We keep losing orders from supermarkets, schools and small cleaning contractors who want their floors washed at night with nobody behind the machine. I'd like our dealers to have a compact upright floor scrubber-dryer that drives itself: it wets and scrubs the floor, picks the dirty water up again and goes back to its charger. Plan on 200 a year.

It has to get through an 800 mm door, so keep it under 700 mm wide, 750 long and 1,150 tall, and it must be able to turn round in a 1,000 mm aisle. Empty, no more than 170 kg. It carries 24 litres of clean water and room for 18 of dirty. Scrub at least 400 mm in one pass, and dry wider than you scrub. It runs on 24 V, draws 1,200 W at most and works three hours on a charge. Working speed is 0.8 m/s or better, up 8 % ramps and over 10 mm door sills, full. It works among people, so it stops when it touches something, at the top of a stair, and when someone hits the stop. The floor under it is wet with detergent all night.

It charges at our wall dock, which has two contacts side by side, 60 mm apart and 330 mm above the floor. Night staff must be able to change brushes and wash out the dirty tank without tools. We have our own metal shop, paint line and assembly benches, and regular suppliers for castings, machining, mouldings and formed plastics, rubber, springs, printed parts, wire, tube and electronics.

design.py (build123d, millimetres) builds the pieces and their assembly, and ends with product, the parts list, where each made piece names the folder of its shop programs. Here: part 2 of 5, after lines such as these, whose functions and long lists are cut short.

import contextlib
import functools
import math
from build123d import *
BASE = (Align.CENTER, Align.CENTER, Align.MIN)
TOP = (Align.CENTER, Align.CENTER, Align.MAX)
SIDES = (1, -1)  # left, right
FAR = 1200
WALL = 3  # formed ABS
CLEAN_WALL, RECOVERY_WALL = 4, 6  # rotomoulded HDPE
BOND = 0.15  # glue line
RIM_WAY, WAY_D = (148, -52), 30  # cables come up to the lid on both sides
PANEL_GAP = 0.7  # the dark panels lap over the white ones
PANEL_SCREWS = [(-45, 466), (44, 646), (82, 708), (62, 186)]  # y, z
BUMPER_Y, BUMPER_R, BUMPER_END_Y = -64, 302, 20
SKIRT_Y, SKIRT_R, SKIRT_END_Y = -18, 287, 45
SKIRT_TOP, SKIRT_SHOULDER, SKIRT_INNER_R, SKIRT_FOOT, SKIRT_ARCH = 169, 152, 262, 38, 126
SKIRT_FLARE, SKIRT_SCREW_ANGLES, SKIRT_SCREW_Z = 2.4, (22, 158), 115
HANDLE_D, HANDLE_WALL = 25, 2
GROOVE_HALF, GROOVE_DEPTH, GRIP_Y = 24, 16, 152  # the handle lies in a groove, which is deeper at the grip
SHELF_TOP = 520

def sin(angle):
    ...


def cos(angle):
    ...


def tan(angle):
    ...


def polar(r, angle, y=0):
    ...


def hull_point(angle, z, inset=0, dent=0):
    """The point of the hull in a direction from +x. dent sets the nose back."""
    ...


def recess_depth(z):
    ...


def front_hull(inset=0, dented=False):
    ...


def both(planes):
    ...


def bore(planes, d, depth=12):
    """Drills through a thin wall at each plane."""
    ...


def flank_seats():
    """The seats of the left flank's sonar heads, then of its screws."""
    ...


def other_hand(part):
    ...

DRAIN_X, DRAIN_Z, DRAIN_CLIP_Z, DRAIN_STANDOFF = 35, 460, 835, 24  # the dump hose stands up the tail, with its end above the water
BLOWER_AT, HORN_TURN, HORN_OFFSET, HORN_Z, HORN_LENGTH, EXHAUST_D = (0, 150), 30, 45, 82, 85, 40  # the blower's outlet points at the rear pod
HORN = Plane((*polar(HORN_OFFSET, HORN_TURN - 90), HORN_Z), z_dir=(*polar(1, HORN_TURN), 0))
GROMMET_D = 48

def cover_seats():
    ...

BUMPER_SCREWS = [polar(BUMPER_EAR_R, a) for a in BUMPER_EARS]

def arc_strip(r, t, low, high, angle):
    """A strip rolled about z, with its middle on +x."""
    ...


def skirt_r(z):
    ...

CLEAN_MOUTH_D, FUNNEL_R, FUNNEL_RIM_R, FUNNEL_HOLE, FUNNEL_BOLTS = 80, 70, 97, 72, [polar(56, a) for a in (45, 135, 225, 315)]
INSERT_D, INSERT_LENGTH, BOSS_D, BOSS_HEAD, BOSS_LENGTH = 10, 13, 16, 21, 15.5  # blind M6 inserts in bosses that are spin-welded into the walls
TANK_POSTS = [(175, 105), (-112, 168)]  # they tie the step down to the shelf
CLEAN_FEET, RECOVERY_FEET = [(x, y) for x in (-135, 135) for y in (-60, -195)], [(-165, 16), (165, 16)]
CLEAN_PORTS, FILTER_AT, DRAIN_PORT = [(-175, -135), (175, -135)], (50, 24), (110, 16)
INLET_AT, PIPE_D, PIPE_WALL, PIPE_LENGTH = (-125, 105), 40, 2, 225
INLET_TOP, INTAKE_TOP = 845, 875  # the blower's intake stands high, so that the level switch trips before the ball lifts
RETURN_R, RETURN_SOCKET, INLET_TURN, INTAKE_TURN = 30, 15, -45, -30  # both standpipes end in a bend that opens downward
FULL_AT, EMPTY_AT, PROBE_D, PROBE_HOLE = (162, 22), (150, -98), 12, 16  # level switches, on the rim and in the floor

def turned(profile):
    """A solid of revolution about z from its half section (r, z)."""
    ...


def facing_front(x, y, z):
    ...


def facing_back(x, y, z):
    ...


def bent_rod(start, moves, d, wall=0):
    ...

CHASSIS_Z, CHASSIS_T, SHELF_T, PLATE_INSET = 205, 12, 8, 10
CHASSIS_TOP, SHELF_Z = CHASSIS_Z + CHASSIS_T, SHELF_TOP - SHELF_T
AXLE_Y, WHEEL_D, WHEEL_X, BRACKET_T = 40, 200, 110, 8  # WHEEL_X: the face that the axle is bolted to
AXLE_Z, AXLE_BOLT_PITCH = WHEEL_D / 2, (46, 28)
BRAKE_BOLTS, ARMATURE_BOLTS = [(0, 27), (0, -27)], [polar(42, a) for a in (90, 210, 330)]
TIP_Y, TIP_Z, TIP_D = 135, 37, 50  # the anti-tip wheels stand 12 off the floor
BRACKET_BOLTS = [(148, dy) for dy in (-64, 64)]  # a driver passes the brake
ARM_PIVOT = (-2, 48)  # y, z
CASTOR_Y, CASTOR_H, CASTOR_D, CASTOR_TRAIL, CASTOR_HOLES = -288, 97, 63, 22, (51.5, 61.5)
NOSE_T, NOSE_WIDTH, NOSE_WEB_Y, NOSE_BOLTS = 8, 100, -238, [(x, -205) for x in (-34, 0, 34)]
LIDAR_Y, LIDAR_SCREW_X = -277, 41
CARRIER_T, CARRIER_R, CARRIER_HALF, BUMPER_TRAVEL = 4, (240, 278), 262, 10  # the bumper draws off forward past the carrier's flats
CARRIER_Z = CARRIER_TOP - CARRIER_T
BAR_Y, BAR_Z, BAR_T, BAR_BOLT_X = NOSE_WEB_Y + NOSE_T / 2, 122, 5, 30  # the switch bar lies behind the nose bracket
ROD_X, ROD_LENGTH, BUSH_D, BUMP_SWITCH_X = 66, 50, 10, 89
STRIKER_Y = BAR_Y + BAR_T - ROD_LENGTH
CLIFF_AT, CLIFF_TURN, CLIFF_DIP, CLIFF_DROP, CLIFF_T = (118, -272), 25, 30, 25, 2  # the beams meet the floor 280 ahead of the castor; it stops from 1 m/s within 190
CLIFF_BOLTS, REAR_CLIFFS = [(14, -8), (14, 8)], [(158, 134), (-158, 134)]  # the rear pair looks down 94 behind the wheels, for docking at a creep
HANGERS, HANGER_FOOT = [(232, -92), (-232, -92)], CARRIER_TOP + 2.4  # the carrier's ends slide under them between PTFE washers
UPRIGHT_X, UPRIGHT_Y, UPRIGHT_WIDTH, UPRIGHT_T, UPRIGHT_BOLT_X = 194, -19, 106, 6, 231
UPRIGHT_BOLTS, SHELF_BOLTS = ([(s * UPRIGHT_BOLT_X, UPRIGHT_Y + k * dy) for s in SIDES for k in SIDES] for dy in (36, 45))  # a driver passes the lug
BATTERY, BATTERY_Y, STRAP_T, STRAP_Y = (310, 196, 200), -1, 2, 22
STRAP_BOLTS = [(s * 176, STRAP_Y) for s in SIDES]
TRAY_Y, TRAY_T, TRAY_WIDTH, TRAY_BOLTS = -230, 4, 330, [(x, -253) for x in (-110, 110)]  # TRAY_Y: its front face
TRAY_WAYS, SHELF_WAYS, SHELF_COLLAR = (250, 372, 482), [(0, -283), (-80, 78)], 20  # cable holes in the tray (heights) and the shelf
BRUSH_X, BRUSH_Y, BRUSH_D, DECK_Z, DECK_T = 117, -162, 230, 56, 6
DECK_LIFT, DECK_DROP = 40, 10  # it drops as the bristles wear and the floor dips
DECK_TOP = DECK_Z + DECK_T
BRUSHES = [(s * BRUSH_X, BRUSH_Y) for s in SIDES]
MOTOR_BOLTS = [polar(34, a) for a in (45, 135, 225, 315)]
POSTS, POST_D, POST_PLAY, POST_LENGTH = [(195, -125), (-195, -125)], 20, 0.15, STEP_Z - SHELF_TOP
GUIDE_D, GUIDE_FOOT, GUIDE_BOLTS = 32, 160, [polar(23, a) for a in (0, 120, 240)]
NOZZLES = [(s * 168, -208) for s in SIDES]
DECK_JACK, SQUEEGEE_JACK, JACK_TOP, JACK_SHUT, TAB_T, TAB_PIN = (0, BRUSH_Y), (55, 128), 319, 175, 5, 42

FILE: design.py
FORK_SLOT = 20  # each actuator lifts by the foot of a slot in its fork; run out, it leaves deck and squeegee floating on the floor
TOWER_BOLTS, TAB_BOLTS, DECK_JACK_TURN = [(30, 32), (30, 50)], [(-28, -10), (-28, 10)], -90  # from the actuator's axis
BREAKER_AT, HOSE_AT, HOSE_NOTCH, CABLE_WAYS = (-80, 126), (0, 178), 84, [(75, -280), (-75, -280), (185, -195), (-185, -195)]
NOSE_LUG_BOLTS = [(-62, -312), (62, -312)]
SKIRT_LUG_ANGLES, SKIRT_LUG_BOLTS, SKIRT_LUG_T, SKIRT_LUG_WIDTH = (52, 128), [(206, -12), (206, 12)], 3, 38
SKIRT_STAY_BOLT_R = 228
PANEL_TAB_T, PANEL_TAB_BOLT, PANEL_TAB_LEAN, PANEL_TAB_GAP = 3, 26, 3, 0.55
PUMPS, VALVE_AT = [(-75, -135), (-20, -30)], (30, -175)  # under the shelf
PUMP_BOLTS, SMALL_BOLTS = [(x, y) for x in (-25, 25) for y in (-36, 36)], [(-30, 0), (30, 0)]
BLOWER_BOLTS, COOLING_D = [polar(78, a) for a in (45, 135, 235, 305)], 70  # its motor draws dry air through the shelf
# on the tray: x, z, width, height, depth, on its front (1) or its back (-1)
COMPUTER, TRACTION_DRIVE = (-82, 445, 130, 110, 45, 1), (82, 445, 125, 100, 38, 1)
CONTACTOR, CONVERTER, FUSE_HOLDER = (95, 380, 50, 60, 55, -1), (-95, 365, 75, 70, 32, -1), (95, 310, 36, 30, 24, -1)
SIDE_BOX_Z, SIDE_BOX_LENGTH, CLEANING_DRIVE, SAFETY_UNIT = 325, 125, (100, 38), (100, 30)  # outside the right and the left upright: width, depth
BOARD_AT, BOARD_SIZE, BOARD_HOLES, BOARD_STANDOFF = (82, 288), (120, 90), (110, 80), 8
PLUGS = {"24V IN": (-46, 4, 90), "KEY": (-12, -10, 0), "CONVERTER": (46, 2, 270), "SAFETY": (46, 16, 270), "RELEASE": (-12, -34, 0), "BRAKE IN": (-10, -24, 270), "LEFT BRAKE": (42, -34, 270),
         "RIGHT BRAKE": (28, -34, 270), "LEFT BAND": (6, 30, 90), "RIGHT BAND": (-6, 30, 90), "BANDS ON": (-18, 30, 90)}  # right, down and turn


def about(centres, offsets):
    return [(x + dx, y + dy) for x, y in centres for dx, dy in offsets]


def grid(pitch):
    return [(i * pitch[0] / 2, j * pitch[1] / 2) for i in SIDES for j in SIDES]


def spun(points, angle, y=0):
    return [(a * cos(angle) - b * sin(angle), y + a * sin(angle) + b * cos(angle)) for a, b in points]


def holes(*groups):
    """Cuts round holes from a sketch. Each group is places and a diameter; whole M sizes are tapped."""
    for places, d in groups:
        with Locations(*places):
            Circle(d / 2, mode=Mode.SUBTRACT)


def plate_outline(z):
    """The hull's plan, clear of the covers."""
    dent = recess_depth(z)
    return Face(Wire([Edge.make_spline([Vector(*tuple(hull_point(a, z, PLATE_INSET, dent))[:2]) for a in range(0, 360, 10)], periodic=True)]))


def tab_seats():
    """The low screws of the side panels and the rear cover."""
    return [*both(flank_seats()[5:]), *cover_seats()["screws"][::2]]


def tab_places():
    """Each panel tab's origin: on the chassis, where the line of its outer face meets it; x points outward."""
    places = []
    for plane in tab_seats():
        out = Vector(plane.z_dir.X, plane.z_dir.Y, 0).normalized()
        inside = plane.offset(-WALL - PANEL_TAB_GAP).origin
        places.append(Plane(inside + (out * tan(PANEL_TAB_LEAN) + Vector(0, 0, 1)) * (CHASSIS_TOP - inside.Z), out, (0, 0, 1)))
    return places


def tab_bolts():
    return [tuple(p.from_local_coords((-PANEL_TAB_BOLT, 0)))[:2] for p in tab_places()]


def skirt_bolts():
    return [p for a in SKIRT_LUG_ANGLES for p in spun(SKIRT_LUG_BOLTS, a, SKIRT_Y)]


def stay_bolts():
    return [polar(SKIRT_STAY_BOLT_R, a, SKIRT_Y) for a in SKIRT_SCREW_ANGLES]


def cliff_places():
    """Each cliff bracket's corner, under the chassis; x points along its beam."""
    return [Location((s * CLIFF_AT[0], CLIFF_AT[1], CHASSIS_Z), (0, 0, s * CLIFF_TURN - 90)) for s in SIDES]


def cliff_bolts():
    return [tuple((place * Pos(bolt)).position)[:2] for place in cliff_places() for bolt in CLIFF_BOLTS]


def make_chassis():
    with BuildPart() as chassis:
        with BuildSketch(Plane.XY.offset(CHASSIS_Z)):
            add(plate_outline(CHASSIS_Z))
            with Locations((DECK_JACK[0], DECK_JACK[1] + 19)):
                SlotCenterToCenter(38, 44, rotation=DECK_JACK_TURN, mode=Mode.SUBTRACT)
            with Locations((SQUEEGEE_JACK[0] + 19, SQUEEGEE_JACK[1] - 6)):  # this one tilts forward as it lifts
                SlotCenterToCenter(38, 52, mode=Mode.SUBTRACT)
            with Locations((HOSE_AT[0], HOSE_AT[1] + 25)):
                SlotCenterToCenter(50, HOSE_NOTCH, rotation=90, mode=Mode.SUBTRACT)
            holes((BRUSHES, 92), (POSTS, GUIDE_D + 0.4), (REAR_CLIFFS, 12.3), (CABLE_WAYS, 26), ([BREAKER_AT], 26), (HANGERS, 9), (NOSE_LUG_BOLTS + stay_bolts(), 5.5),
                  ([(s * x, AXLE_Y + dy) for s in SIDES for x, dy in BRACKET_BOLTS] + NOSE_BOLTS + UPRIGHT_BOLTS, 8),
                  (about([DECK_JACK], spun(TOWER_BOLTS, DECK_JACK_TURN)) + about([SQUEEGEE_JACK], TOWER_BOLTS) + TRAY_BOLTS + STRAP_BOLTS, 6),
                  (about(POSTS, GUIDE_BOLTS) + tab_bolts() + skirt_bolts() + cliff_bolts() + about([BREAKER_AT], SMALL_BOLTS), 5))
        extrude(amount=CHASSIS_T)
    return chassis.part


def make_shelf():
    with BuildPart() as shelf:
        with BuildSketch(Plane.XY.offset(SHELF_Z)):
            add(plate_outline(SHELF_Z))
            holes((CLEAN_FEET + RECOVERY_FEET, 6.6), (TANK_POSTS, 9), ([*CLEAN_PORTS, EMPTY_AT], 30), ([DRAIN_PORT, FILTER_AT], 38), ([INLET_AT], 56), (SHELF_WAYS, WAY_D), ([BLOWER_AT], COOLING_D),
                  (SHELF_BOLTS + TRAY_BOLTS + about([BLOWER_AT], BLOWER_BOLTS), 6), (about(PUMPS, PUMP_BOLTS) + about([VALVE_AT], SMALL_BOLTS), 5))
        extrude(amount=SHELF_T)
    return shelf.part


def bent_sheet(plane, line, t, r, width):
    """A strip bent along its middle line, with the inside radius r."""
    with BuildPart() as strip:
        with BuildSketch(plane):
            with BuildLine():
                FilletPolyline(*line, radius=r + t / 2)
            trace(line_width=t)
        extrude(amount=width / 2, both=True)
    return strip.part


def facing_side(x, y, z):
    return Plane((x, y, z), (0, 1, 0), (1, 0, 0))


def make_left_bracket():
    """Built about the axle's y. It carries the wheel, the squeegee arm's pivot and, on its tail, an anti-tip wheel."""
    web, top = WHEEL_X - BRACKET_T / 2, CHASSIS_Z - BRACKET_T / 2
    with BuildPart() as bracket:
        add(bent_sheet(Plane.XZ, [(web, 33), (web, top), (148, top)], BRACKET_T, 10, 112))
        with BuildSketch(Plane.XY.offset(CHASSIS_Z)), Locations((150, 0)):
            RectangleRounded(36, 156, 6)
        extrude(amount=-BRACKET_T)
        with BuildSketch(Plane.YZ.offset(WHEEL_X)) as tail:
            Polygon((0, 33), (TIP_Y - AXLE_Y - 30, 33), (TIP_Y - AXLE_Y - 10, TIP_Z - 13), (TIP_Y - AXLE_Y + 13, TIP_Z - 13), (TIP_Y - AXLE_Y + 13, TIP_Z + 10), (40, AXLE_Z), (0, AXLE_Z), align=None)
            fillet(tail.vertices().filter_by(lambda v: v.X > 50), 10)
        extrude(amount=-BRACKET_T)
        bore([(x, y, top) for x, y in BRACKET_BOLTS], 9)
        bore([facing_side(web, 0, AXLE_Z)], 25.4)
        bore([facing_side(web, y, AXLE_Z + z) for y, z in grid(AXLE_BOLT_PITCH)], 9)
        bore([facing_side(web, y, AXLE_Z + z) for y, z in BRAKE_BOLTS], 11)
        bore([facing_side(web, ARM_PIVOT[0] - AXLE_Y, ARM_PIVOT[1])], 9)
        bore([facing_side(web, TIP_Y - AXLE_Y, TIP_Z)], 8)
    return bracket.part


def make_right_bracket():
    return other_hand(make_left_bracket())


def make_nose_bracket():
    low, high = CASTOR_H + NOSE_T / 2, CHASSIS_Z - NOSE_T / 2
    with BuildPart() as bracket:
        add(bent_sheet(Plane.YZ, [(-330, low), (NOSE_WEB_Y, low), (NOSE_WEB_Y, high), (-191, high)], NOSE_T, 10, NOSE_WIDTH))
        bore([(x, y, high) for x, y in NOSE_BOLTS], 9)
        bore([(x, y, low) for x, y in about([(0, CASTOR_Y)], grid(CASTOR_HOLES))], 8)
        bore([facing_back(s * BAR_BOLT_X, NOSE_WEB_Y, BAR_Z) for s in SIDES], 6, NOSE_T)
        bore([(s * LIDAR_SCREW_X, LIDAR_Y, low) for s in SIDES], 4)
    return bracket.part


def make_bumper_carrier():
    """A bow that slides to the rear. Two strikers, bent up beside the lidar, bear on the springs and the switches."""
    hanger_y, middle, striker, gap = HANGERS[0][1], CARRIER_Z + CARRIER_T / 2, STRIKER_Y - CARRIER_T / 2, NOSE_WIDTH + 4
    slots = [(x, y - BUMPER_TRAVEL / 2) for x, y in HANGERS]
    with BuildPart() as carrier:
        with BuildSketch(Plane.XY.offset(CARRIER_Z)):
            with Locations((0, BUMPER_Y)):
                Circle(CARRIER_R[1])
                Circle(CARRIER_R[0], mode=Mode.SUBTRACT)
            with Locations(*slots):
                RectangleRounded(26, 40, 6)
            with Locations((0, hanger_y + 15)):
                Rectangle(2 * CARRIER_HALF, FAR, align=(Align.CENTER, Align.MAX), mode=Mode.INTERSECT)
            for width, y in ((2 * BUMP_SWITCH_X + 36, striker - 9), (gap, LIDAR_Y - 27 - BUMPER_TRAVEL)):
                with Locations((0, y)):
                    RectangleRounded(width, 100, 3, align=(Align.CENTER, Align.MIN), mode=Mode.SUBTRACT)
            with Locations(*slots):
                SlotCenterToCenter(BUMPER_TRAVEL - 0.3, 10.4, rotation=90, mode=Mode.SUBTRACT)
            holes((about([(0, BUMPER_Y)], BUMPER_SCREWS), 5), (NOSE_LUG_BOLTS, 11))  # a driver passes, to the nose lug
        extrude(amount=CARRIER_T)
        with Locations(*[(s * (gap / 2 + 24), 0) for s in SIDES]):
            add(bent_sheet(Plane.YZ, [(striker - 16, middle), (striker, middle), (striker, BAR_Z + 10)], CARRIER_T, 4, 48))
        bore([facing_back(s * ROD_X, striker, BAR_Z) for s in SIDES], 6, CARRIER_T)
    return carrier.part


def make_switch_bar():
    with BuildPart() as bar:
        with BuildSketch():
            RectangleRounded(2 * BUMP_SWITCH_X + 26, 24, 4)
            holes(*[([(x, 0), (-x, 0)], d) for x, d in ((BAR_BOLT_X, 6.6), (ROD_X, BUSH_D), (BUMP_SWITCH_X, 12.3))])
        extrude(amount=BAR_T)
    return bar.part


BUMPER_SPRING_WIRE, BUMPER_SPRING_D, BUMPER_SPRING_COILS, BUMPER_SPRING_FREE = 1, 12, 12, 65  # 13 N each, 20 at the stop
BUMPER_SPRING_FITTED = BAR_Y - 1 - STRIKER_Y


def make_bumper_spring():
    return tube(BUMPER_SPRING_D - 2 * BUMPER_SPRING_WIRE, BUMPER_SPRING_D, 0, BUMPER_SPRING_FITTED)


def cliff_leg():
    """The sensor's seat on its bracket."""
    return Plane((-CLIFF_DROP * tan(CLIFF_DIP), 0, -CLIFF_DROP), (0, 1, 0), (cos(CLIFF_DIP), 0, -sin(CLIFF_DIP)))


def make_cliff_bracket():
    t, leg = CLIFF_T, cliff_leg()
    corner, end = -t / 2 * (tan(CLIFF_DIP) + 1 / cos(CLIFF_DIP)), leg.from_local_coords((0, -11, -t / 2))
    with BuildPart() as bracket:
        add(bent_sheet(Plane.XZ, [(CLIFF_BOLTS[0][0] + 8, -t / 2), (corner, -t / 2), (end.X, end.Z)], t, 2, 30))
        bore(CLIFF_BOLTS, 5.5, 3)
        bore([leg], 12.3, 3)
    return bracket.part


THREAD_DEPTH, POST_CHAMFER = 20, 0.8  # M8 in both ends


def post(d, length):
    with BuildPart() as body:
        Cylinder(d / 2, length, align=BASE)
        chamfer(body.edges().filter_by(GeomType.CIRCLE), POST_CHAMFER)
        ends = [(0, 0, 0), (0, 0, length)]
        bore(ends, 8, THREAD_DEPTH)
        bore(ends, 6.8, THREAD_DEPTH + 2)
    return body.part


HANGER_D, HANGER_LENGTH = 16, round(CHASSIS_Z - HANGER_FOOT, 1)


def make_hanger():
    return post(HANGER_D, HANGER_LENGTH)


def make_post():
    return post(POST_D - POST_PLAY, POST_LENGTH)


def make_upright():
    web, low, high = UPRIGHT_X + UPRIGHT_T / 2, CHASSIS_TOP + UPRIGHT_T / 2, SHELF_Z - UPRIGHT_T / 2
    with BuildPart() as upright:
        add(bent_sheet(Plane.XZ, [(245, low), (web, low), (web, high), (245, high)], UPRIGHT_T, 7.5, UPRIGHT_WIDTH))
        bore([(x, y - UPRIGHT_Y, low) for x, y in UPRIGHT_BOLTS[:2]], 9)
        bore([(x, y - UPRIGHT_Y, high) for x, y in SHELF_BOLTS[:2]], 6.6)
        bore([facing_side(web, s * (PANEL_SCREWS[0][0] - UPRIGHT_Y), PANEL_SCREWS[0][1]) for s in SIDES], 6.6)
        bore([facing_side(web, 0, 420)], 30)
        bore([facing_side(web, 0, SIDE_BOX_Z + s * (SIDE_BOX_LENGTH / 2 + 7)) for s in SIDES], 4)
    return upright.part


def make_battery_strap():
    """A bridge over the battery, with a tongue bent down before and behind it."""
    (side, end), low, high = (size / 2 + 0.5 + STRAP_T / 2 for size in BATTERY[:2]), CHASSIS_TOP + STRAP_T / 2, CHASSIS_TOP + BATTERY[2] + STRAP_T / 2
    front, rear = BATTERY_Y - STRAP_Y - end, BATTERY_Y - STRAP_Y + end
    with BuildPart() as strap:
        add(bent_sheet(Plane.XZ, [(-188, low), (-side, low), (-side, high), (side, high), (side, low), (188, low)], STRAP_T, 2, 50))
        add(bent_sheet(Plane.YZ, [(front, high - 25), (front, high), (rear, high), (rear, high - 25)], STRAP_T, 2, 50))
        bore([(x, 0, low) for x, y in STRAP_BOLTS], 6.6)
    return strap.part


def box_screws(box):
    """Where a box's two ears are screwed to the tray."""
    x, z, width, height, depth, face = box
    return [(facing_front(x + s * (width / 2 + 7), TRAY_Y, z) if face > 0 else facing_back(x + s * (width / 2 + 7), TRAY_Y + TRAY_T, z)) for s in SIDES]


BOXES = (COMPUTER, TRACTION_DRIVE, CONTACTOR, CONVERTER, FUSE_HOLDER)


def board_seats():
    return [facing_front(x, TRAY_Y, z) for x, z in about([BOARD_AT], grid(BOARD_HOLES))]


def make_tray():
    web, low, high = TRAY_Y + TRAY_T / 2, CHASSIS_TOP + TRAY_T / 2, SHELF_Z - TRAY_T / 2
    with BuildPart() as tray:
        add(bent_sheet(Plane.YZ, [(-264, low), (web, low), (web, high), (-264, high)], TRAY_T, 4, TRAY_WIDTH))
        bore([(x, y, z) for x, y in TRAY_BOLTS for z in (low, high)], 6.6)
        bore([p for box in BOXES for p in box_screws(box)], 4)
        bore(board_seats(), 3)
        bore([facing_front(0, TRAY_Y, z) for z in TRAY_WAYS], WAY_D)
    return tray.part


def panel_tab_leg():
    drop = CHASSIS_TOP - PANEL_SCREWS[3][1]
    return Plane((-drop * tan(PANEL_TAB_LEAN), 0, -drop), (0, 1, 0), (cos(PANEL_TAB_LEAN), 0, -sin(PANEL_TAB_LEAN)))


def make_panel_tab():
    t, drop = PANEL_TAB_T, CHASSIS_TOP - PANEL_SCREWS[3][1]
    corner = (-t / 2 / cos(PANEL_TAB_LEAN) + t / 2 * tan(PANEL_TAB_LEAN), t / 2)
    with BuildPart() as tab:
        add(bent_sheet(Plane.XZ, [(-PANEL_TAB_BOLT - 9, t / 2), corner, (corner[0] - (drop + 11) * tan(PANEL_TAB_LEAN), t / 2 - drop - 11)], t, 3, 20))
        bore([(-PANEL_TAB_BOLT, 0, 0)], 5.5)
        bore([panel_tab_leg()], 8.7)
    return tab.part


def make_nose_lug():
    with BuildPart() as lug:
        with Locations((0, -302, CHASSIS_TOP)):
            Box(140, 60, 16, align=(Align.CENTER, Align.MAX, Align.MIN))
        add(front_hull(WALL + BOND, True), mode=Mode.INTERSECT)
        with Locations((0, -302, CHASSIS_TOP)):
            Box(96, 52, 40, mode=Mode.SUBTRACT)
        bore([(x, y, CHASSIS_TOP) for x, y in NOSE_LUG_BOLTS], 6, 12)
    return lug.part


@functools.cache
def make_left_lug():
    y, z = PANEL_SCREWS[0]
    root = facing_side(UPRIGHT_X + UPRIGHT_T, y, z)
    with BuildPart() as lug:
        with BuildSketch(root):
            RectangleRounded(22, 22, 4)
        extrude(amount=90)
        add(front_hull(WALL + BOND), mode=Mode.INTERSECT)
        bore([root, flank_lug_seat()], 7, 14)
    return lug.part


def flank_lug_seat():
    return flank_seats()[2].offset(-2 * WALL - PANEL_GAP - BOND - 0.2)


def make_right_lug():
    return other_hand(make_left_lug())


def make_skirt_lug():
    """Reaches down from the chassis and out under the skirt's shoulder, to which it is bonded."""
    slope = math.degrees(math.atan2(SKIRT_TOP - SKIRT_SHOULDER, SKIRT_R - SKIRT_INNER_R))
    sag = (SKIRT_LUG_WIDTH / 2) ** 2 / (2 * SKIRT_INNER_R) * sin(slope)
    drop, top = (WALL + sag + 0.05 + SKIRT_LUG_T / 2) / cos(slope), CHASSIS_Z - SKIRT_LUG_T / 2
    knee, tip = ((r, SKIRT_TOP - drop - (r - SKIRT_INNER_R) * tan(slope)) for r in (SKIRT_INNER_R - 2, SKIRT_INNER_R + 15))
    with BuildPart() as lug:
        add(bent_sheet(Plane.XZ, [(196, top), (222, top), (222, knee[1]), knee, tip], SKIRT_LUG_T, 3, SKIRT_LUG_WIDTH))
        bore([(x, y, top) for x, y in SKIRT_LUG_BOLTS], 5.5, 4)
    return lug.part


def make_skirt_stay():
    """Reaches down past the wheel to the skirt's front end."""
    t, knee = SKIRT_LUG_T, SKIRT_SCREW_Z + 24
    top, wall = CHASSIS_Z - t / 2, [(skirt_r(z) - WALL - 0.2 - t / 2, z) for z in (knee, SKIRT_SCREW_Z - 9)]
    with BuildPart() as stay:
        add(bent_sheet(Plane.XZ, [(SKIRT_STAY_BOLT_R - 9, top), (252, top), (252, knee), *wall], t, 3, 20))
        bore([(SKIRT_STAY_BOLT_R, 0, top)], 5, 4)
        bore([Plane((skirt_r(SKIRT_SCREW_Z), 0, SKIRT_SCREW_Z), z_dir=(1, 0, -tan(SKIRT_FLARE)))], 4)
    return stay.part


# ---------------------------------------------------------------- wheel unit
AXLE_BORE, AXLE_BORE_END, GLAND_TAP = 10, 73, 8.5  # a gland, M16 x 1.5, shuts the bore
GLAND_SEAT = [(8, -5), (8, GLAND_TAP - 5), (7.25, GLAND_TAP - 5), (7.25, 6), (AXLE_BORE / 2, 7.35)]
LEAD_HOLE, LEAD_D = Plane((0, 12, 69), z_dir=(0, 1, 0)), 8  # the cable's cores come out of the axle here, and plug into the stator
INBOARD_Z, STATOR_Z, STATOR_END, OUTBOARD_Z, AXLE_END = 45, 64, 97.8, 108, 124  # shoulders
SHIM_T = 0.5  # picked to set the brake's air gap to 0.3
STATOR_KEYS, KEY_HOLE_DEPTH = [facing_side(12, 0, z) for z in (82, 92)], 6.7  # two dowels take the motor's torque
G6 = -0.007  # on the radius of a bearing's seat: the inner rings slide, and only the turning outer rings are pressed
CLIP_Z, CLIP_WIDTH, CLIP_GROOVE = OUTBOARD_Z + 12, 1.3, 19  # DIN 471, 20 x 1.2
AXLE_HEAD = [(12, -5), (12.5, -4.5), (12.5, 0), (34.5, 0), (35, 0.5), (35, 10)]
AXLE_SHANK = [(9.2, AXLE_END), (10 + G6, AXLE_END - 0.8), (10 + G6, OUTBOARD_Z - 0.5), (11.5, OUTBOARD_Z - 0.5), (12, OUTBOARD_Z - 1), (12, STATOR_Z), (12.5 + G6, STATOR_Z),
              (12.5 + G6, INBOARD_Z), (14.2, INBOARD_Z), (15, 44), (15, 10), (35, 10)]  # seats: 6004, stator, 6005, seal
HUB_BOLTS, HUB_TAP, HUB_JOINT = [polar(80, a) for a in range(0, 360, 60)], 13, 57
RING_Z, RING_GROOVE, RING_GROOVE_D = 59, 2, 147.7  # O-ring 147 x 1.5
HUB_OUTSIDE = [(27.5, 127), (28, 126.5), (28, 113), (84, 113), (85, 112), (85, HUB_JOINT)]
HUB_SEAT = [(21.6, 127), (20.99, 126.4), (20.99, OUTBOARD_Z), (18, OUTBOARD_Z), (18, 105)]  # 6004
HUB_ROOM = [(75.6, HUB_JOINT), (75, HUB_JOINT + 1.5), (75, 105), (18, 105)]
HUB_COVER_OUTSIDE = [(30.4, 33), (31, 33.6), (31, 52), (84.5, 52), (85, 52.5), (85, HUB_JOINT)]
HUB_COVER_SEAT = [(24.1, 33), (23.49, 33.6), (23.49, 57), (20.5, 57), (20.5, 63)]  # 6005 and seal 30 x 47 x 7
HUB_COVER_SPIGOT = [(74.4, 63), (74.97, 62.4), (74.97, HUB_JOINT), (85, HUB_JOINT)]


def make_axle():
    with BuildPart() as axle:
        add(turned([*GLAND_SEAT[::-1], *AXLE_HEAD[:-1], *AXLE_SHANK[::-1], (0, AXLE_END), (0, AXLE_BORE_END), (AXLE_BORE / 2, AXLE_BORE_END)]))
        with Locations((0, 0, CLIP_Z)):
            add(tube(CLIP_GROOVE, 30, 0, CLIP_WIDTH), mode=Mode.SUBTRACT)
        with Locations(LEAD_HOLE):
            CounterSinkHole(LEAD_D / 2, LEAD_D / 2 + 0.8, 11, 90)
        bore(grid(AXLE_BOLT_PITCH), 8, 11)
        bore(BRAKE_BOLTS, 6.6, 11)
        with Locations(*STATOR_KEYS):
            add(turned([(0, -KEY_HOLE_DEPTH - 1.8), (3, -KEY_HOLE_DEPTH), (3, 1), (0, 1)]), mode=Mode.SUBTRACT)
    return axle.part


def make_hub_shell():
    with BuildPart() as hub:
        add(turned([*HUB_OUTSIDE, *HUB_ROOM, *HUB_SEAT[-2::-1]]))
        bore([(x, y, HUB_JOINT) for x, y in HUB_BOLTS], 5, HUB_TAP)
        bore([(x, y, HUB_JOINT) for x, y in HUB_BOLTS], 4.2, HUB_TAP + 1.6)
    return hub.part


def make_hub_cover():
    with BuildPart() as cover:
        add(turned([*HUB_COVER_OUTSIDE, *HUB_COVER_SPIGOT[-2::-1], *HUB_COVER_SEAT[::-1]]))
        add(tube(RING_GROOVE_D, 160, RING_Z, RING_Z + RING_GROOVE), mode=Mode.SUBTRACT)
        bore([(x, y, 58) for x, y in HUB_BOLTS + ARMATURE_BOLTS], 5.5, 7)
    return cover.part


def make_brake_shim():
    with BuildPart() as shim:
        with BuildSketch():
            Circle(35)
            holes(([(0, 0)], 31), (BRAKE_BOLTS, 6.6))
        extrude(amount=SHIM_T)
    return shim.part


# ---------------------------------------------------------------- brush deck, all
def make_deck():
    with BuildPart() as deck:
        with BuildSketch() as plan:
            with Locations((0, BRUSH_Y)):
                SlotCenterToCenter(2 * BRUSH_X, BRUSH_D - 6)
            with Locations((0, NOSE_WEB_Y + 12)):
                RectangleRounded(NOSE_WIDTH + 24, 100, 10, align=(Align.CENTER, Align.MAX), mode=Mode.SUBTRACT)
            holes((BRUSHES, 50.4), (about(BRUSHES, MOTOR_BOLTS), 6.6), (POSTS, 9), (NOZZLES, 8), (about([DECK_JACK], spun(TAB_BOLTS, DECK_JACK_TURN)), 5))
        extrude(amount=DECK_T)
    return deck.part


HUB_FOOT, HUB_FACE, HUB_BACK, HUB_TOP = 26, 40, 48, 54
BRUSH_HUB_LOW = [(21, HUB_FOOT), (22, HUB_FOOT + 1), (22, HUB_FACE), (53.5, HUB_FACE), (54, HUB_FACE + 0.5), (54, HUB_BACK)]
BRUSH_HUB_HIGH = [(17.5, HUB_TOP), (18, HUB_TOP - 0.5), (18, HUB_BACK), (54, HUB_BACK)]
BRUSH_HUB_BORE = [(10.5, HUB_TOP), (10, HUB_TOP - 0.5), (10, HUB_FOOT)]
KEY_W, KEYWAY_TO = 6, 12.8  # DIN 6885
DRIVE_PINS, MAGNETS = [polar(42, a) for a in (60, 180, 300)], [polar(42, a) for a in (0, 120, 240)]


def make_brush_hub():
    with BuildPart() as hub:
        add(turned([*BRUSH_HUB_LOW, *BRUSH_HUB_HIGH[-2::-1], *BRUSH_HUB_BORE]))
        Box(KEYWAY_TO, KEY_W, 200, align=(Align.MIN, Align.CENTER, Align.CENTER), mode=Mode.SUBTRACT)
        bore([(x, y, HUB_FACE) for x, y in DRIVE_PINS], 6)
        bore([(x, y, HUB_FACE) for x, y in MAGNETS], 12.1)
    return hub.part


POST_TOP = DECK_TOP + POST_LENGTH
GUIDE_TOP, GUIDE_FLANGE = POST_TOP - DECK_DROP, 8
GUIDE_LOW = [(15.2, GUIDE_FOOT), (16, GUIDE_FOOT + 0.8), (16, CHASSIS_Z - GUIDE_FLANGE), (29.5, CHASSIS_Z - GUIDE_FLANGE), (30, CHASSIS_Z - GUIDE_FLANGE + 0.5), (30, CHASSIS_Z)]
GUIDE_HIGH = [(15.2, GUIDE_TOP), (16, GUIDE_TOP - 0.8), (16, CHASSIS_Z), (30, CHASSIS_Z)]
GUIDE_BORE = [(10.8, GUIDE_FOOT), (10, GUIDE_FOOT + 0.8), (10, GUIDE_TOP)]


def make_guide():
    with BuildPart() as guide:
        add(turned([*GUIDE_LOW, *GUIDE_HIGH[-2::-1], *GUIDE_BORE[::-1]]))
        bore([(x, y, CHASSIS_Z) for x, y in GUIDE_BOLTS], 5.5)
    return guide.part


SPRING_WIRE, SPRING_D, SPRING_COILS, SPRING_FREE, SPRING_FITTED = 2.2, 28, 16, 150, GUIDE_FOOT - DECK_TOP  # 45 N each: with the deck's weight, 250 N on the floor


def make_deck_spring():
    return tube(SPRING_D - 2 * SPRING_WIRE, SPRING_D, 0, SPRING_FITTED)


def make_tower():
    """Its head lies in the fork of an actuator, whose axis is z."""
    height = JACK_TOP - CHASSIS_TOP
    with BuildPart() as tower:
        add(Pos(0, 23, 0) * bent_sheet(Plane.XZ, [(41, TAB_T / 2), (0, TAB_T / 2), (0, height + 24)], TAB_T, 6, 70))
        with BuildSketch(Plane.YZ) as side:
            Polygon((24, -1), (58, -1), (58, height + 10), (44, height + 24), (-12, height + 24), (-12, height - 9), (24, height - 9), align=None)
            fillet(side.vertices().sort_by_distance((24, height - 9, 0))[0], 3)
        extrude(amount=60, both=True, mode=Mode.INTERSECT)
        bore([facing_side(0, 0, height)], 8.2)
        bore(TOWER_BOLTS, 6.6)
    return tower.part


def make_lift_tab():
    with BuildPart() as tab:
        add(bent_sheet(Plane.XZ, [(-38, TAB_T / 2), (0, TAB_T / 2), (0, TAB_PIN + 10)], TAB_T, 6, 38))
        fillet(tab.edges().filter_by(Axis.X).group_by(Axis.Z)[-1], 14)
        bore([facing_side(0, 0, TAB_PIN)], BUSH_D)
        bore(TAB_BOLTS, 5.5)
    return tab.part


# ---------------------------------------------------------------- squeegee
BEAM_Z, BEAM_T, RIB_T, RIB_FOOT, BLADE_T, BLADE_TOP, BAND_STRAP_T, STRAP_Z = 56, 6, 4, 18, 4, 55, 2, (18, 50)
BEAM_TOP, BLADE_TIP_X, BEAM_TIP_X, RIB_TIP_X = BEAM_Z + BEAM_T, 285, 276, 272
FRONT_ARC, REAR_ARC = (1400, 205), (820, 249)  # radius and y of each blade's front face
BLADE_SCREWS_X, BLADE_SCREW_Z, NOTCHES_X = (-245, -150, -50, 50, 150, 245), 34, (-180, -100, -35, 35, 100, 180)
NOTCH = (5, 10)  # wide, high
SPIGOT_Y, SPIGOT_D, SPIGOT_WALL, SPIGOT_LEAN, SPIGOT_LENGTH = 229, 32, 1.5, 18, 50
SOLE_T, THROAT_D = 2, 30  # the sole roofs a channel 16 high between the blades, so that the air runs at 25 m/s
ROLLER_AT, ROLLER_D, ROLLER_H = (262, 193), 74, 22
KNOBS, RUNNER_X, RUNNER_Y, RUNNER_D, RUNNER_TOP = [(72, 227), (-72, 227)], 198, 262, 50, 96
RUNNER_T, RUNNER_BOLTS, RUNNER_Z = 3, [(-8, 209), (8, 209)], RUNNER_D / 2 + 3  # the runners land once the blades have bent over by 3
SWING_T, SWING_Y, SWING_SLOT_R, SWING, ARM_T, ARM_HALF = 8, 20, 105, 10, 5, 91.8
SQUEEGEE_LIFT, SQUEEGEE_DROP, PIVOT_D = 12.5, 2, 12
ARM_Z = BEAM_TOP + SWING_T + 2
BLADE_LAYERS = {  # arc, offset from the blade's front face, thickness, heights, half span, hole
    "Front strap": (FRONT_ARC, -BAND_STRAP_T, BAND_STRAP_T, STRAP_Z, RIB_TIP_X, 4.5), "Front blade": (FRONT_ARC, 0, BLADE_T, (0, BLADE_TOP), BLADE_TIP_X, 4.5),
    "Front rib": (FRONT_ARC, BLADE_T, RIB_T, (RIB_FOOT, BEAM_Z), RIB_TIP_X, 4), "Rear rib": (REAR_ARC, -RIB_T, RIB_T, (RIB_FOOT, BEAM_Z), RIB_TIP_X, 4),
    "Rear blade": (REAR_ARC, 0, BLADE_T, (0, BLADE_TOP), BLADE_TIP_X - 3, 4.5), "Rear strap": (REAR_ARC, BLADE_T, BAND_STRAP_T, STRAP_Z, RIB_TIP_X, 4.5)}


def arc_angle(arc, x):
    return math.degrees(math.asin(x / arc[0]))


def blade_seats(arc, shift, xs=BLADE_SCREWS_X, z=BLADE_SCREW_Z):
    """Planes on a blade's arc, with z pointing to the rear."""
    angles = [90 - arc_angle(arc, x) for x in xs]
    return [Plane((*polar(arc[0] + shift, a, arc[1] - arc[0]), z), (*polar(1, a + 90), 0), (*polar(1, a), 0)) for a in angles]


def blade_layer(name):
    arc, shift, t, (low, high), half, hole = BLADE_LAYERS[name]
    with BuildPart() as layer:
        with Locations(Location((0, arc[1] - arc[0], 0), (0, 0, 90))):
            add(arc_strip(arc[0] + shift, t, low, high, 2 * arc_angle(arc, half)))
        bore(blade_seats(arc, shift), hole)
        if name == "Front blade":  # these let the water in
            with Locations(*blade_seats(arc, 0, NOTCHES_X, 0)):
                Box(NOTCH[0], 2 * NOTCH[1], 20, mode=Mode.SUBTRACT)
    return layer.part


def make_front_strap():
    return blade_layer("Front strap")


def make_front_blade():
    return blade_layer("Front blade")


def make_front_rib():
    return blade_layer("Front rib")


def make_rear_rib():
    return blade_layer("Rear rib")


def make_rear_blade():
    return blade_layer("Rear blade")


def make_rear_strap():
    return blade_layer("Rear strap")


def crescent(front, rear, half):
    """What lies between the blades' arcs, each shifted to the rear by so much."""
    with BuildSketch() as plan:
        with Locations((0, REAR_ARC[1] - REAR_ARC[0])):
            Circle(REAR_ARC[0] + rear)
        with Locations((0, FRONT_ARC[1] - FRONT_ARC[0])):
            Circle(FRONT_ARC[0] + front, mode=Mode.SUBTRACT)
        Rectangle(2 * half, FAR, mode=Mode.INTERSECT)
        fillet(plan.vertices(), 5)
        holes(([(0, SPIGOT_Y)], THROAT_D - 2 * SPIGOT_WALL))
    return plan.sketch


def make_sole():
    with BuildPart() as sole:
        extrude(crescent(BLADE_T + 1, -1, RIB_TIP_X), amount=SOLE_T, dir=(0, 0, 1))
    return sole.part


def make_throat():
    return tube(THROAT_D - 2 * SPIGOT_WALL, THROAT_D, RIB_FOOT, BEAM_Z)


def make_beam():
    with BuildPart() as beam:
        with BuildSketch():
            add(crescent(-3, BLADE_T + 2, BEAM_TIP_X))
            holes((KNOBS, 8), ([(s * ROLLER_AT[0], ROLLER_AT[1]) for s in SIDES], 6), (about([(s * RUNNER_X, 0) for s in SIDES], RUNNER_BOLTS), 5))
        extrude(amount=BEAM_T)
    return beam.part


def make_spigot():
    with BuildPart() as spigot:
        add(tube(SPIGOT_D - 2 * SPIGOT_WALL, SPIGOT_D, -20, SPIGOT_LENGTH))
        split(bisect_by=Plane.XY.rotated((-SPIGOT_LEAN, 0, 0)))
    return spigot.part


def make_runner_bracket():
    t = RUNNER_T
    with BuildPart() as bracket:
        add(bent_sheet(Plane.YZ, [(200, BEAM_TOP + t / 2), (232, BEAM_TOP + t / 2), (232, RUNNER_TOP - t / 2), (RUNNER_Y + 14, RUNNER_TOP - t / 2)], t, 3, 32))
        bore([(x, y, BEAM_TOP) for x, y in RUNNER_BOLTS], 5.5)
        bore([(0, RUNNER_Y, RUNNER_TOP)], 9)
    return bracket.part


def make_swing_plate():
    knob_x, knob_y = KNOBS[0]
    with BuildPart() as plate:
        with BuildSketch() as plan:
            half = [(22, SWING_Y - 20), (45, 140), (knob_x + 18, 205), (knob_x + 18, knob_y + 16), (32, knob_y + 16), (32, 168)]
            Polygon(*half, *[(-x, y) for x, y in half[::-1]], align=None)
            fillet(plan.vertices(), 10)
            holes(([(0, SWING_Y)], 10.2), (KNOBS, 9))
            SlotArc(Edge.make_three_point_arc(*[polar(SWING_SLOT_R, 90 + a, SWING_Y) for a in (-SWING + 0.05, 0, SWING - 0.05)]), 10.2, mode=Mode.SUBTRACT)
        extrude(amount=SWING_T)
    return plate.part

def make_squeegee_arm():
    side, top, front, rear = ARM_HALF - ARM_T / 2, ARM_Z + ARM_T / 2, ARM_PIVOT[0] - 16, 58
    with BuildPart() as arm:
        with Locations((0, (front + rear) / 2)):
            add(bent_sheet(Plane.XZ, [(-side, 34), (-side, top), (side, top), (side, 34)], ARM_T, 6, rear - front))
        with BuildSketch(Plane.XY.offset(ARM_Z)) as tongue:
            Polygon((-72, rear), (72, rear), (72, 150), (-30, 150), (-72, 100), align=None)
            fillet(tongue.vertices().filter_by(lambda v: v.Y > rear + 1), 10)
        extrude(amount=ARM_T)
        bore([facing_side(s * side, *ARM_PIVOT) for s in SIDES], PIVOT_D + 0.3, 6)
        bore([(0, y, top) for y in (SWING_Y, SWING_Y + SWING_SLOT_R)], 8)
        bore([(x, y, top) for x, y in about([SQUEEGEE_JACK], TAB_BOLTS)], 5)
    return arm.part


def make_board():
    with BuildPart() as board:
        with BuildSketch():
            Rectangle(*BOARD_SIZE)
            holes((grid(BOARD_HOLES), 3.2))
        extrude(amount=1.6)
    return board.part


# ---------------------------------------------------------------- bought parts, to their sizes
def tube(bore_d, d, low, high):
    return turned([(bore_d / 2, low), (d / 2, low), (d / 2, high), (bore_d / 2, high)])


def stepped(*steps, bore_d=0):
    """A round part from steps (diameter, from z, to z), bottom first."""
    return turned([(bore_d / 2, steps[0][1]), *((d / 2, z) for d, *ends in steps for z in ends), (bore_d / 2, steps[-1][2])])


PITCH = {3: 0.5, 4: 0.7, 5: 0.8, 6: 1, 8: 1.25, 10: 1.5}
CAP_HEADS = {3: (5.5, 3, 2.5), 4: (7, 4, 3), 5: (8.5, 5, 4), 6: (10, 6, 5), 8: (13, 8, 6)}  # ISO 4762: across, high, key
WASHERS = {6: (6.4, 12, 1.6), 8: (8.4, 16, 1.6), 10: (10.5, 20, 2)}  # ISO 7089: bore, across, thick
BUTTON_HEADS = {4: (7.6, 2.2, 2.5), 5: (9.5, 2.75, 3), 6: (10.5, 3.3, 4), 8: (14, 4.4, 5)}  # ISO 7380


def socketed(profile, key, top, depth):
    with BuildPart() as screw:
        add(turned(profile))
        with BuildSketch(Plane.XY.offset(top)):
            RegularPolygon(key / 2, 6, major_radius=False)
        extrude(amount=-depth, mode=Mode.SUBTRACT)
    return screw.part


def shank(d, length):
    return [(0, -length), (d / 2 - 0.5, -length), (d / 2, 0.5 - length), (d / 2, 0)]


def make_cap_screw(d, length):
    across, high, key = CAP_HEADS[d]
    return socketed([*shank(d, length), (across / 2, 0), (across / 2, 0.9 * high), (across / 2 - 0.1 * high, high), (0, high)], key, high, 0.55 * high)


def make_button_screw(d, length):
    across, high, key = BUTTON_HEADS[d]
    return socketed([*shank(d, length), (across / 2, 0), (across / 2, 0.15 * high), (0.45 * across, 0.4 * high), (0.35 * across, 0.75 * high), (0.23 * across, high), (0, high)], key, high, 0.6 * high)


def make_shoulder_screw(d, length, m, thread):
    """ISO 7379."""
    head, high, key = {8: (13, 5.5, 4), 10: (16, 7, 5)}[d]
    return socketed([(0, -length - thread), (m / 2, -length - thread), (m / 2, -length), (d / 2, -length), (d / 2, 0), (head / 2, 0), (head / 2, high), (0, high)], key, high, 0.55 * high)


def make_washer(d):
    bore_d, across, t = WASHERS[d]
    return tube(bore_d, across, 0, t)


def make_tapping_screw():
    return turned([(0, -9.5), (1.45, -7.2), (1.45, 0), (2.75, 0), (2.75, 1.4), (1.9, 2.4), (0, 2.4)])


def hexagon(across, low, high, bore_d):
    with BuildPart() as nut:
        with BuildSketch(Plane.XY.offset(low)):
            RegularPolygon(across / 2, 6, major_radius=False)
            if bore_d:
                Circle(bore_d / 2, mode=Mode.SUBTRACT)
        extrude(amount=high - low)
    return nut.part


def make_lock_nut(d):
    across, high, top = {6: (10, 5.2, 7), 8: (13, 6.8, 9.2)}[d]
    with BuildPart() as nut:
        add([hexagon(across, 0, high, d), tube(d, 0.9 * across, high, top)])
    return nut.part


def make_standoff(d, across, length, stud, depth):
    with BuildPart() as standoff:
        add(hexagon(across, 0, length, 0))
        Cylinder(d / 2, stud, align=TOP)
        bore([(0, 0, length)], d, depth)
    return standoff.part


def make_tank_insert():
    return turned([(0, -INSERT_LENGTH), (INSERT_D / 2, -INSERT_LENGTH), (INSERT_D / 2, 0), (3, 0), (3, 1.5 - INSERT_LENGTH), (0, 1.5 - INSERT_LENGTH)])


def make_tank_boss():
    r = BOSS_D / 2
    return turned([(0, -BOSS_LENGTH), (r, -BOSS_LENGTH), (r, r - BOSS_HEAD / 2), (BOSS_HEAD / 2, 0), (INSERT_D / 2, 0), (INSERT_D / 2, -INSERT_LENGTH), (0, -INSERT_LENGTH)])


def make_handle_boss():
    r, foot = BOSS_D / 2, HANDLE_D / 2 - GROOVE_DEPTH
    return turned([(0, -BOSS_LENGTH), (r, -BOSS_LENGTH), (r, foot), (12, foot), (12, 0), (INSERT_D / 2, 0), (INSERT_D / 2, -INSERT_LENGTH), (0, -INSERT_LENGTH)])


def make_circlip():
    with BuildPart() as clip:
        add(tube(CLIP_GROOVE, 24.5, 0, 1.2))
        Box(30, 3, 4, align=(Align.MIN, Align.CENTER, Align.CENTER), mode=Mode.SUBTRACT)
    return clip.part


def make_stator():
    with BuildPart() as stator:
        add(turned([(12.02, STATOR_Z), (24, STATOR_Z), (24, 74), (44, 74), (44, 68), (66, 68), (69, 70), (69, 98), (66, 102), (44, 102), (44, 88), (24, 88), (24, STATOR_END), (12.02, STATOR_END)]))
        Box(15.3, 6.02, 2 * AXLE_END, align=(Align.MIN, Align.CENTER, Align.CENTER), mode=Mode.SUBTRACT)
        bore([LEAD_HOLE.offset(4)], LEAD_D, 14)
        with BuildSketch(Plane.XY.offset(60)):
            with PolarLocations(61, 27):
                Rectangle(20, 2.5)
        extrude(amount=50, mode=Mode.SUBTRACT)
    return stator.part


def make_brake_magnet():
    with BuildPart() as magnet:
        add(stepped((70, 10 + SHIM_T, 14), (104, 14, 32), bore_d=30.05))
        bore([(x, y, 10) for x, y in BRAKE_BOLTS], 6, 13)
    return magnet.part


def make_brake_armature():
    with BuildPart() as armature:
        add(stepped((104, 32.3, 38), (96, 38, 52), bore_d=62.05))
        bore([(x, y, 52) for x, y in ARMATURE_BOLTS], 5, 12)
    return armature.part


def make_brake_cover():
    """Grips the magnet, and its lip runs on the hub cover."""
    return turned([(50.9, 24), (55, 24), (55, 48), (57.5, 51.4), (56.6, 52.2), (53, 48), (53, 32), (50.9, 31)])


def make_o_ring():
    with BuildPart() as ring:
        Torus(RING_GROOVE_D / 2 + 0.75, 0.75)
    return ring.part


def make_gland():
    with BuildPart() as gland:
        add([stepped((16, -6, 0), (15, 0, 14), (17, 14, 19), (13, 19, 21), bore_d=9), hexagon(18, 0, 5, 9), hexagon(18, 6, 14, 9)])
    return gland.part


def make_tyre():
    with BuildPart() as tyre:
        add(tube(170.1, WHEEL_D, 63, 112))
        fillet(tyre.edges().filter_by(GeomType.CIRCLE).group_by(SortBy.RADIUS)[-1], 8)
    return tyre.part


def make_castor_plate():
    with BuildPart() as plate:
        with BuildSketch():
            RectangleRounded(67, 77, 6)
            holes((grid(CASTOR_HOLES), 8.2))
        extrude(amount=-3)
        add(stepped((13, -16.5, -14.2), (10, -14.2, -6.5), (44, -6.5, -3)))
    return plate.part


def fork(top, axle, trail, width, crown):
    """A pressed fork with its axle along x."""
    with BuildPart() as body:
        with BuildSketch(Plane.YZ):
            with Locations((trail, axle)):
                Circle(9)
            with Locations((0, top - 4)):
                Rectangle(crown, 8)
            make_hull()
        extrude(amount=width / 2 + 2.5, both=True)
        with Locations((0, 0, top - 2.5)):
            Box(width, 200, 200, align=TOP, mode=Mode.SUBTRACT)
        with Locations(facing_side(0, trail, axle)):
            Cylinder(4, width + 10)
    return body.part


def make_castor_fork():
    with BuildPart() as body:
        add([fork(-11.5, CASTOR_D / 2 - CASTOR_H, CASTOR_TRAIL, 30, 46), tube(0, 46, -11.5, -6.5)])
        bore([(0, 0, -10)], 10.2, 6)
    return body.part


def small_wheel(d, width, hub, axle=8):
    with BuildPart() as wheel:
        Cylinder(d / 2, width)
        fillet(wheel.edges().filter_by(GeomType.CIRCLE), 4)
        Cylinder(8, hub)
        Hole(axle / 2 + 0.1)
    return wheel.part


def make_runner_fork():
    with BuildPart() as body:
        add([fork(-22, RUNNER_Z - RUNNER_TOP, 0, 22, 26), stepped((16, -22, -3), (8, -3, 12))])
    return body.part


def make_roller_tyre():
    with BuildPart() as tyre:
        add(tube(60, ROLLER_D, 0, ROLLER_H))
        fillet(tyre.edges().filter_by(GeomType.CIRCLE).group_by(SortBy.RADIUS)[-1], 6.5)
    return tyre.part


def make_roller_hub():
    with BuildPart() as hub:
        add(stepped((16, -2.6, 0), (60, 0, ROLLER_H), bore_d=8.2))
        with BuildSketch(Plane.XY.offset(ROLLER_H)):
            with PolarLocations(19, 6):
                SlotOverall(14, 7)
        extrude(amount=-3, mode=Mode.SUBTRACT)
    return hub.part


def make_star_knob():
    with BuildPart() as knob:
        with BuildSketch(Plane.XY.offset(13)):
            Circle(20)
            with PolarLocations(22, 7):
                Circle(6, mode=Mode.SUBTRACT)
        extrude(amount=13)
        add(stepped((8, -16, 0), (14, 0, 13)))
    return knob.part


def make_gearmotor():
    with BuildPart() as motor:
        add(stepped((50, -4, 0), (86, 0, 28), (76, 28, 70), (80, 70, 186), (70, 186, 200)))
        bore([(0, 0, -4)], 25.1, 34)
        bore(MOTOR_BOLTS, 6, 14)
    return motor.part


SHAFT_KEY = (HUB_FOOT + 4, 20)  # from, length


def make_gearmotor_shaft():
    with BuildPart() as shaft:
        add(stepped((19.98, HUB_FOOT + 0.5, HUB_TOP), (25, HUB_TOP, DECK_TOP + 30)))
        with Locations((6.5, 0, SHAFT_KEY[0])):
            Box(6, KEY_W - 0.02, SHAFT_KEY[1], align=(Align.MIN, Align.CENTER, Align.MIN))
        bore([(0, 0, HUB_FOOT)], 8, 22)
    return shaft.part


def make_brush_back():
    with BuildPart() as back:
        add(turned([(22.2, HUB_FOOT), (112, HUB_FOOT), (112, HUB_FACE - 3), (82, HUB_FACE), (78, HUB_FACE + 5), (76, HUB_FACE + 5), (74, HUB_FACE - 5), (60, HUB_FACE - 5), (58, HUB_FACE), (22.2, HUB_FACE)]))
        bore([(x, y, HUB_FACE) for x, y in DRIVE_PINS], 6.5, 20)
        bore([(*polar(66, a), HUB_FACE) for a in range(30, 360, 60)], 9, 20)
    return back.part


def make_bristles():
    with BuildPart() as bristles:
        add(turned([(72, 0), (BRUSH_D / 2, 0), (110, HUB_FOOT), (74, HUB_FOOT)]))
        with PolarLocations(95, 18):
            Box(60, 3, 2 * HUB_FOOT - 6, mode=Mode.SUBTRACT)
    return bristles.part


JACK_TUBE = 125  # below the upper pin


def jack_fork(z, way, slot=0):
    """A forked eye round a pin along x; way: where it opens; slot: how far the pin can rise in it."""
    throat = 13 + slot
    with BuildPart() as eye:
        with Locations((0, 0, z - way * (throat - 5) / 2)):
            Box(19.8, 20, throat + 15)
        with Locations((0, 0, z + way * (20 - throat) / 2)):
            Box(TAB_T + 0.6, 22, throat + 20, mode=Mode.SUBTRACT)
        bore([facing_side(0, 0, z)], 8.05)
        if slot:
            with BuildSketch(facing_side(0, 0, z + slot / 2)):
                SlotCenterToCenter(slot, 8.1, rotation=90)
            extrude(amount=12, both=True, mode=Mode.SUBTRACT)
    return eye.part


def make_jack_case():
    with BuildPart() as case:
        with BuildSketch(Plane.XY.offset(-18)):
            with Locations((-19, 0)):
                SlotCenterToCenter(38, 40)
        extrude(amount=-28)
        add([jack_fork(0, 1), tube(20.2, 33, -JACK_TUBE, -46), Pos(-38, 0) * tube(0, 37, -102, -46)])
    return case.part


def make_jack_rod():
    """Drawn fully in."""
    with BuildPart() as rod:
        add([jack_fork(-JACK_SHUT, -1, FORK_SLOT), stepped((27, 18 + FORK_SLOT - JACK_SHUT, -JACK_TUBE), (20, -JACK_TUBE, -47))])
    return rod.part


def eared_box(width, height, depth, fins=0):
    """Stands on z = 0, with an ear for an M4 screw at each side."""
    with BuildPart() as box:
        Box(width, height, depth, align=BASE)
        fillet(box.edges().filter_by(Axis.Z), 4)
        Box(width + 26, 20, 3, align=BASE)
        bore([(s * (width / 2 + 7), 0) for s in SIDES], 4.5)
        if fins:
            with Locations((0, 0, depth)), GridLocations(width / fins, 0, fins - 1, 1):
                Box(width / fins / 2, height, 16, mode=Mode.SUBTRACT)
        with Locations((0, -height / 2, depth / 2 - 4)):  # the socket for its plug
            Box(0.6 * width, 8, 14)
    return box.part


def footed(body, foot, bolts, d):
    with BuildPart() as unit:
        with BuildSketch():
            RectangleRounded(*foot, 6)
        extrude(amount=3)
        add(body)
        bore(bolts, d, 3)
    return unit.part


def lying(shape, z):
    return Pos(0, 0, z) * Rot(0, 90, 0) * shape


def make_pump():
    return footed([lying(stepped((46, -65, 15), (54, 15, 60)), 29), Pos(0, 0, 2) * Solid.make_box(50, 24, 8, Plane((-25, -12, 0))), Pos(42, 0, 29) * Rot(90, 0, 0) * tube(0, 10, -42, 42)], (66, 88), PUMP_BOLTS, 5.5)


def make_valve():
    return footed([stepped((32, 3, 38), (26, 38, 60)), Pos(0, 0, 50) * Rot(90, 0, 0) * tube(0, 10, -30, 28), Pos(0, 24) * lying(tube(0, 9, -22, 22), 50)], (76, 36), SMALL_BOLTS, 5.5)


FILTER_TOP = 860


def make_filter():
    """Stands in the recovery tank, draws from above the sludge, and pulls out through the mouth."""
    floor, top = RECOVERY_WALL, FILTER_TOP - SHELF_TOP
    with BuildPart() as cartridge:
        add(stepped((19.2, -3, floor), (34, floor, 50), (30, 50, 230), (34, 230, 238), (10, 238, top - 10), (24, top - 10, top)))
        bore([(0, 0)], 12, 225)
    return cartridge.part


def make_filter_socket():
    with BuildPart() as socket:
        add(stepped((25, -RECOVERY_WALL, 0), (33, 0, 6), (10, 6, 18), (11, 18, 24), bore_d=7))
        bore([(0, 0, -4)], 19, 7.5)
    return socket.part


def make_breaker():
    return footed([Solid.make_box(44, 36, 48, Plane((-22, -18, 0))), stepped((10, -24, -10), (24, -10, 0))], (76, 40), SMALL_BOLTS, 5.5)


BLOWER_H = INTAKE_TOP - PIPE_LENGTH - SHELF_TOP


def make_blower():
    with BuildPart() as blower:
        add([stepped((138, 0, 4), (96, 4, 56), (138, 56, 118), (50, 118, BLOWER_H + 20)), HORN.location * tube(0, EXHAUST_D - 5, 0, HORN_LENGTH)])
        with Locations(*BLOWER_BOLTS):
            Cylinder(12, 4, align=BASE)
        bore(BLOWER_BOLTS, 6.6, 4)
        with Locations((0, 0, BLOWER_H)):
            Cylinder(PIPE_D / 2, 30, align=BASE, mode=Mode.SUBTRACT)
        bore([(0, 0, BLOWER_H)], PIPE_D - 4, 40)
        add(HORN.location * tube(0, EXHAUST_D - 8, 0, HORN_LENGTH), mode=Mode.SUBTRACT)
        bore([(0, 0)], COOLING_D, 48)
        with Locations((0, 0, 36)), PolarLocations(42, 12):  # the cooling air leaves here
            Box(20, 8, 20, mode=Mode.SUBTRACT)
        with Locations((0, 0, 63)):
            Cylinder(50, 36, align=BASE, mode=Mode.SUBTRACT)
    return blower.part


def make_return_bend():
    """From the top of a standpipe over to +x."""
    with BuildPart() as elbow:
        with BuildSketch(), Locations((-RETURN_R, 0)):
            Circle(PIPE_D / 2 + 2)
            Circle(PIPE_D / 2 - PIPE_WALL, mode=Mode.SUBTRACT)
        revolve(axis=Axis.Y, revolution_arc=180)
        with Locations((-RETURN_R, 0)):
            add(tube(PIPE_D + 0.1, PIPE_D + 4, -RETURN_SOCKET, 0))
        with Locations((RETURN_R, 0)):
            add(tube(PIPE_D - 2 * PIPE_WALL, PIPE_D, -RETURN_SOCKET, 0))
    return elbow.part


CAGE_R, CAGE_DEPTH, BALL_D, BALL_SEAT_D, BALL_SEAT_Z = 29, 85, 44, 34, -18
BALL_Z = 2 - CAGE_DEPTH + BALL_D / 2
BALL_LIFT = round(BALL_SEAT_Z - math.sqrt(BALL_D ** 2 - BALL_SEAT_D ** 2) / 2 - BALL_Z, 2)


def cage(inside, slots, width):
    """Pushes onto a return bend, and hangs under it."""
    grip = PIPE_D / 2 - 0.1
    with BuildPart() as body:
        add(turned([(0, -CAGE_DEPTH), (CAGE_R, -CAGE_DEPTH), (CAGE_R, -RETURN_SOCKET), (grip + 2, -RETURN_SOCKET), (grip + 2, 0), (grip, 0), (grip, -RETURN_SOCKET),
                    (BALL_SEAT_D / 2, -RETURN_SOCKET), (BALL_SEAT_D / 2, BALL_SEAT_Z), (inside, BALL_SEAT_Z), (inside, 2 - CAGE_DEPTH), (0, 2 - CAGE_DEPTH)]))
        with Locations((0, 0, (BALL_SEAT_Z - CAGE_DEPTH) / 2)), PolarLocations(CAGE_R - 2, slots):
            Box(12, width, CAGE_DEPTH + BALL_SEAT_Z - 8, mode=Mode.SUBTRACT)
    return body.part


def make_strainer():
    """Its screen keeps mist and foam out of the blower; its ball floats up and shuts the intake."""
    return cage(BALL_D / 2 + 1, 12, 6)


def make_debris_basket():
    return cage(CAGE_R - 2, 24, 3)


def make_float_ball():
    with BuildPart() as ball:
        Sphere(BALL_D / 2)
    return ball.part


def make_reducer():
    """From the standpipe's foot down to the suction hose."""
    r = PIPE_D / 2
    return turned([(16, -35), (19, -35), (19, -14), (r + 3, -6), (r + 3, 22), (r - 0.5, 22), (r - 0.5, 0), (16, 0)])


ELBOW_R, ELBOW_LEG = 20, 25


def make_drain_elbow():
    """Pushes onto the drain barb, whose end is its origin, and turns to +y."""
    return bent_rod(Plane((0, 0, 18), (0, 1, 0), (0, 0, -1)), [("FEED", 18), ("BEND", 90, ELBOW_R), ("FEED", ELBOW_LEG)], 31, 3.8)


def make_drain_tap():
    """A bulkhead whose outer elbow swivels, so that the hose can be lowered to a drain."""
    with BuildPart() as elbow:
        add([panel_part(25, 34, 38, 4), tube(0, 30, 4, DRAIN_STANDOFF + 15), Pos(0, 0, DRAIN_STANDOFF) * Rot(-90, 0, 0) * tube(0, 25, 0, 40)])
        bore([(0, 0, DRAIN_STANDOFF - 30)], 19, 40)
        bore([facing_back(0, 30, DRAIN_STANDOFF)], 19, 30)
    return elbow.part


def make_hose_clip():
    with BuildPart() as clip:
        with BuildSketch(Plane.XZ):
            Rectangle(18, 12, align=(Align.CENTER, Align.MIN))
            with Locations((0, DRAIN_STANDOFF)):
                Circle(19)
                Circle(16, mode=Mode.SUBTRACT)
                Rectangle(28, 40, align=(Align.CENTER, Align.MIN), mode=Mode.SUBTRACT)
        extrude(amount=9, both=True)
        with Locations((0, 0, 12)):
            CounterBoreHole(3.3, 6, 9)
    return clip.part


def make_fill_cap():
    with BuildPart() as cap:
        add(stepped((FUNNEL_HOLE + 0.6, -8, 0), (FUNNEL_HOLE + 14, 0, 4), (26, 4, 20)))
        bore([(0, 0, -8)], FUNNEL_HOLE - 7, 8)
        bore([(0, 0)], 2, 24)
    return cap.part


def make_stay_eye(d):
    """Its barrel points along -y."""
    with BuildPart() as eye:
        with BuildSketch(), Locations((0, -3)):
            SlotCenterToCenter(6, 2 * d, rotation=90)
        extrude(amount=1)
        with Locations(facing_front(0, -d - 2, 2.2)):
            Cylinder(2, 9, align=BASE)
        bore([(0, 0)], d + 0.4)
    return eye.part


def make_edge_trim():
    r = HOSE_NOTCH / 2
    with BuildPart() as trim:
        with BuildSketch(Plane.XZ):
            Polygon((r - 2, -2), (r + 4, -2), (r + 4, 0), (r, 0), (r, CHASSIS_T), (r + 4, CHASSIS_T), (r + 4, CHASSIS_T + 2), (r - 2, CHASSIS_T + 2), align=None)
        revolve(axis=-Axis.Z, revolution_arc=180)
    return trim.part


def make_grommet(wall=RECOVERY_WALL, bore_d=PIPE_D - 1.4):
    return stepped((GROMMET_D + 8, -3, 0), (GROMMET_D, 0, wall), (GROMMET_D + 6, wall, wall + 2), bore_d=bore_d)


def make_cable_grommet(hole, wall, collar=1.5):
    return stepped((hole + 3, -1.5, 0), (hole, 0, wall), (hole + 3, wall, wall + collar), bore_d=hole - 4)


def make_barb(d, hose, bore_d):
    return stepped((d, -6, 0), (d + 8, 0, 3), (hose, 3, 18), (hose + 1, 18, 24), bore_d=bore_d)
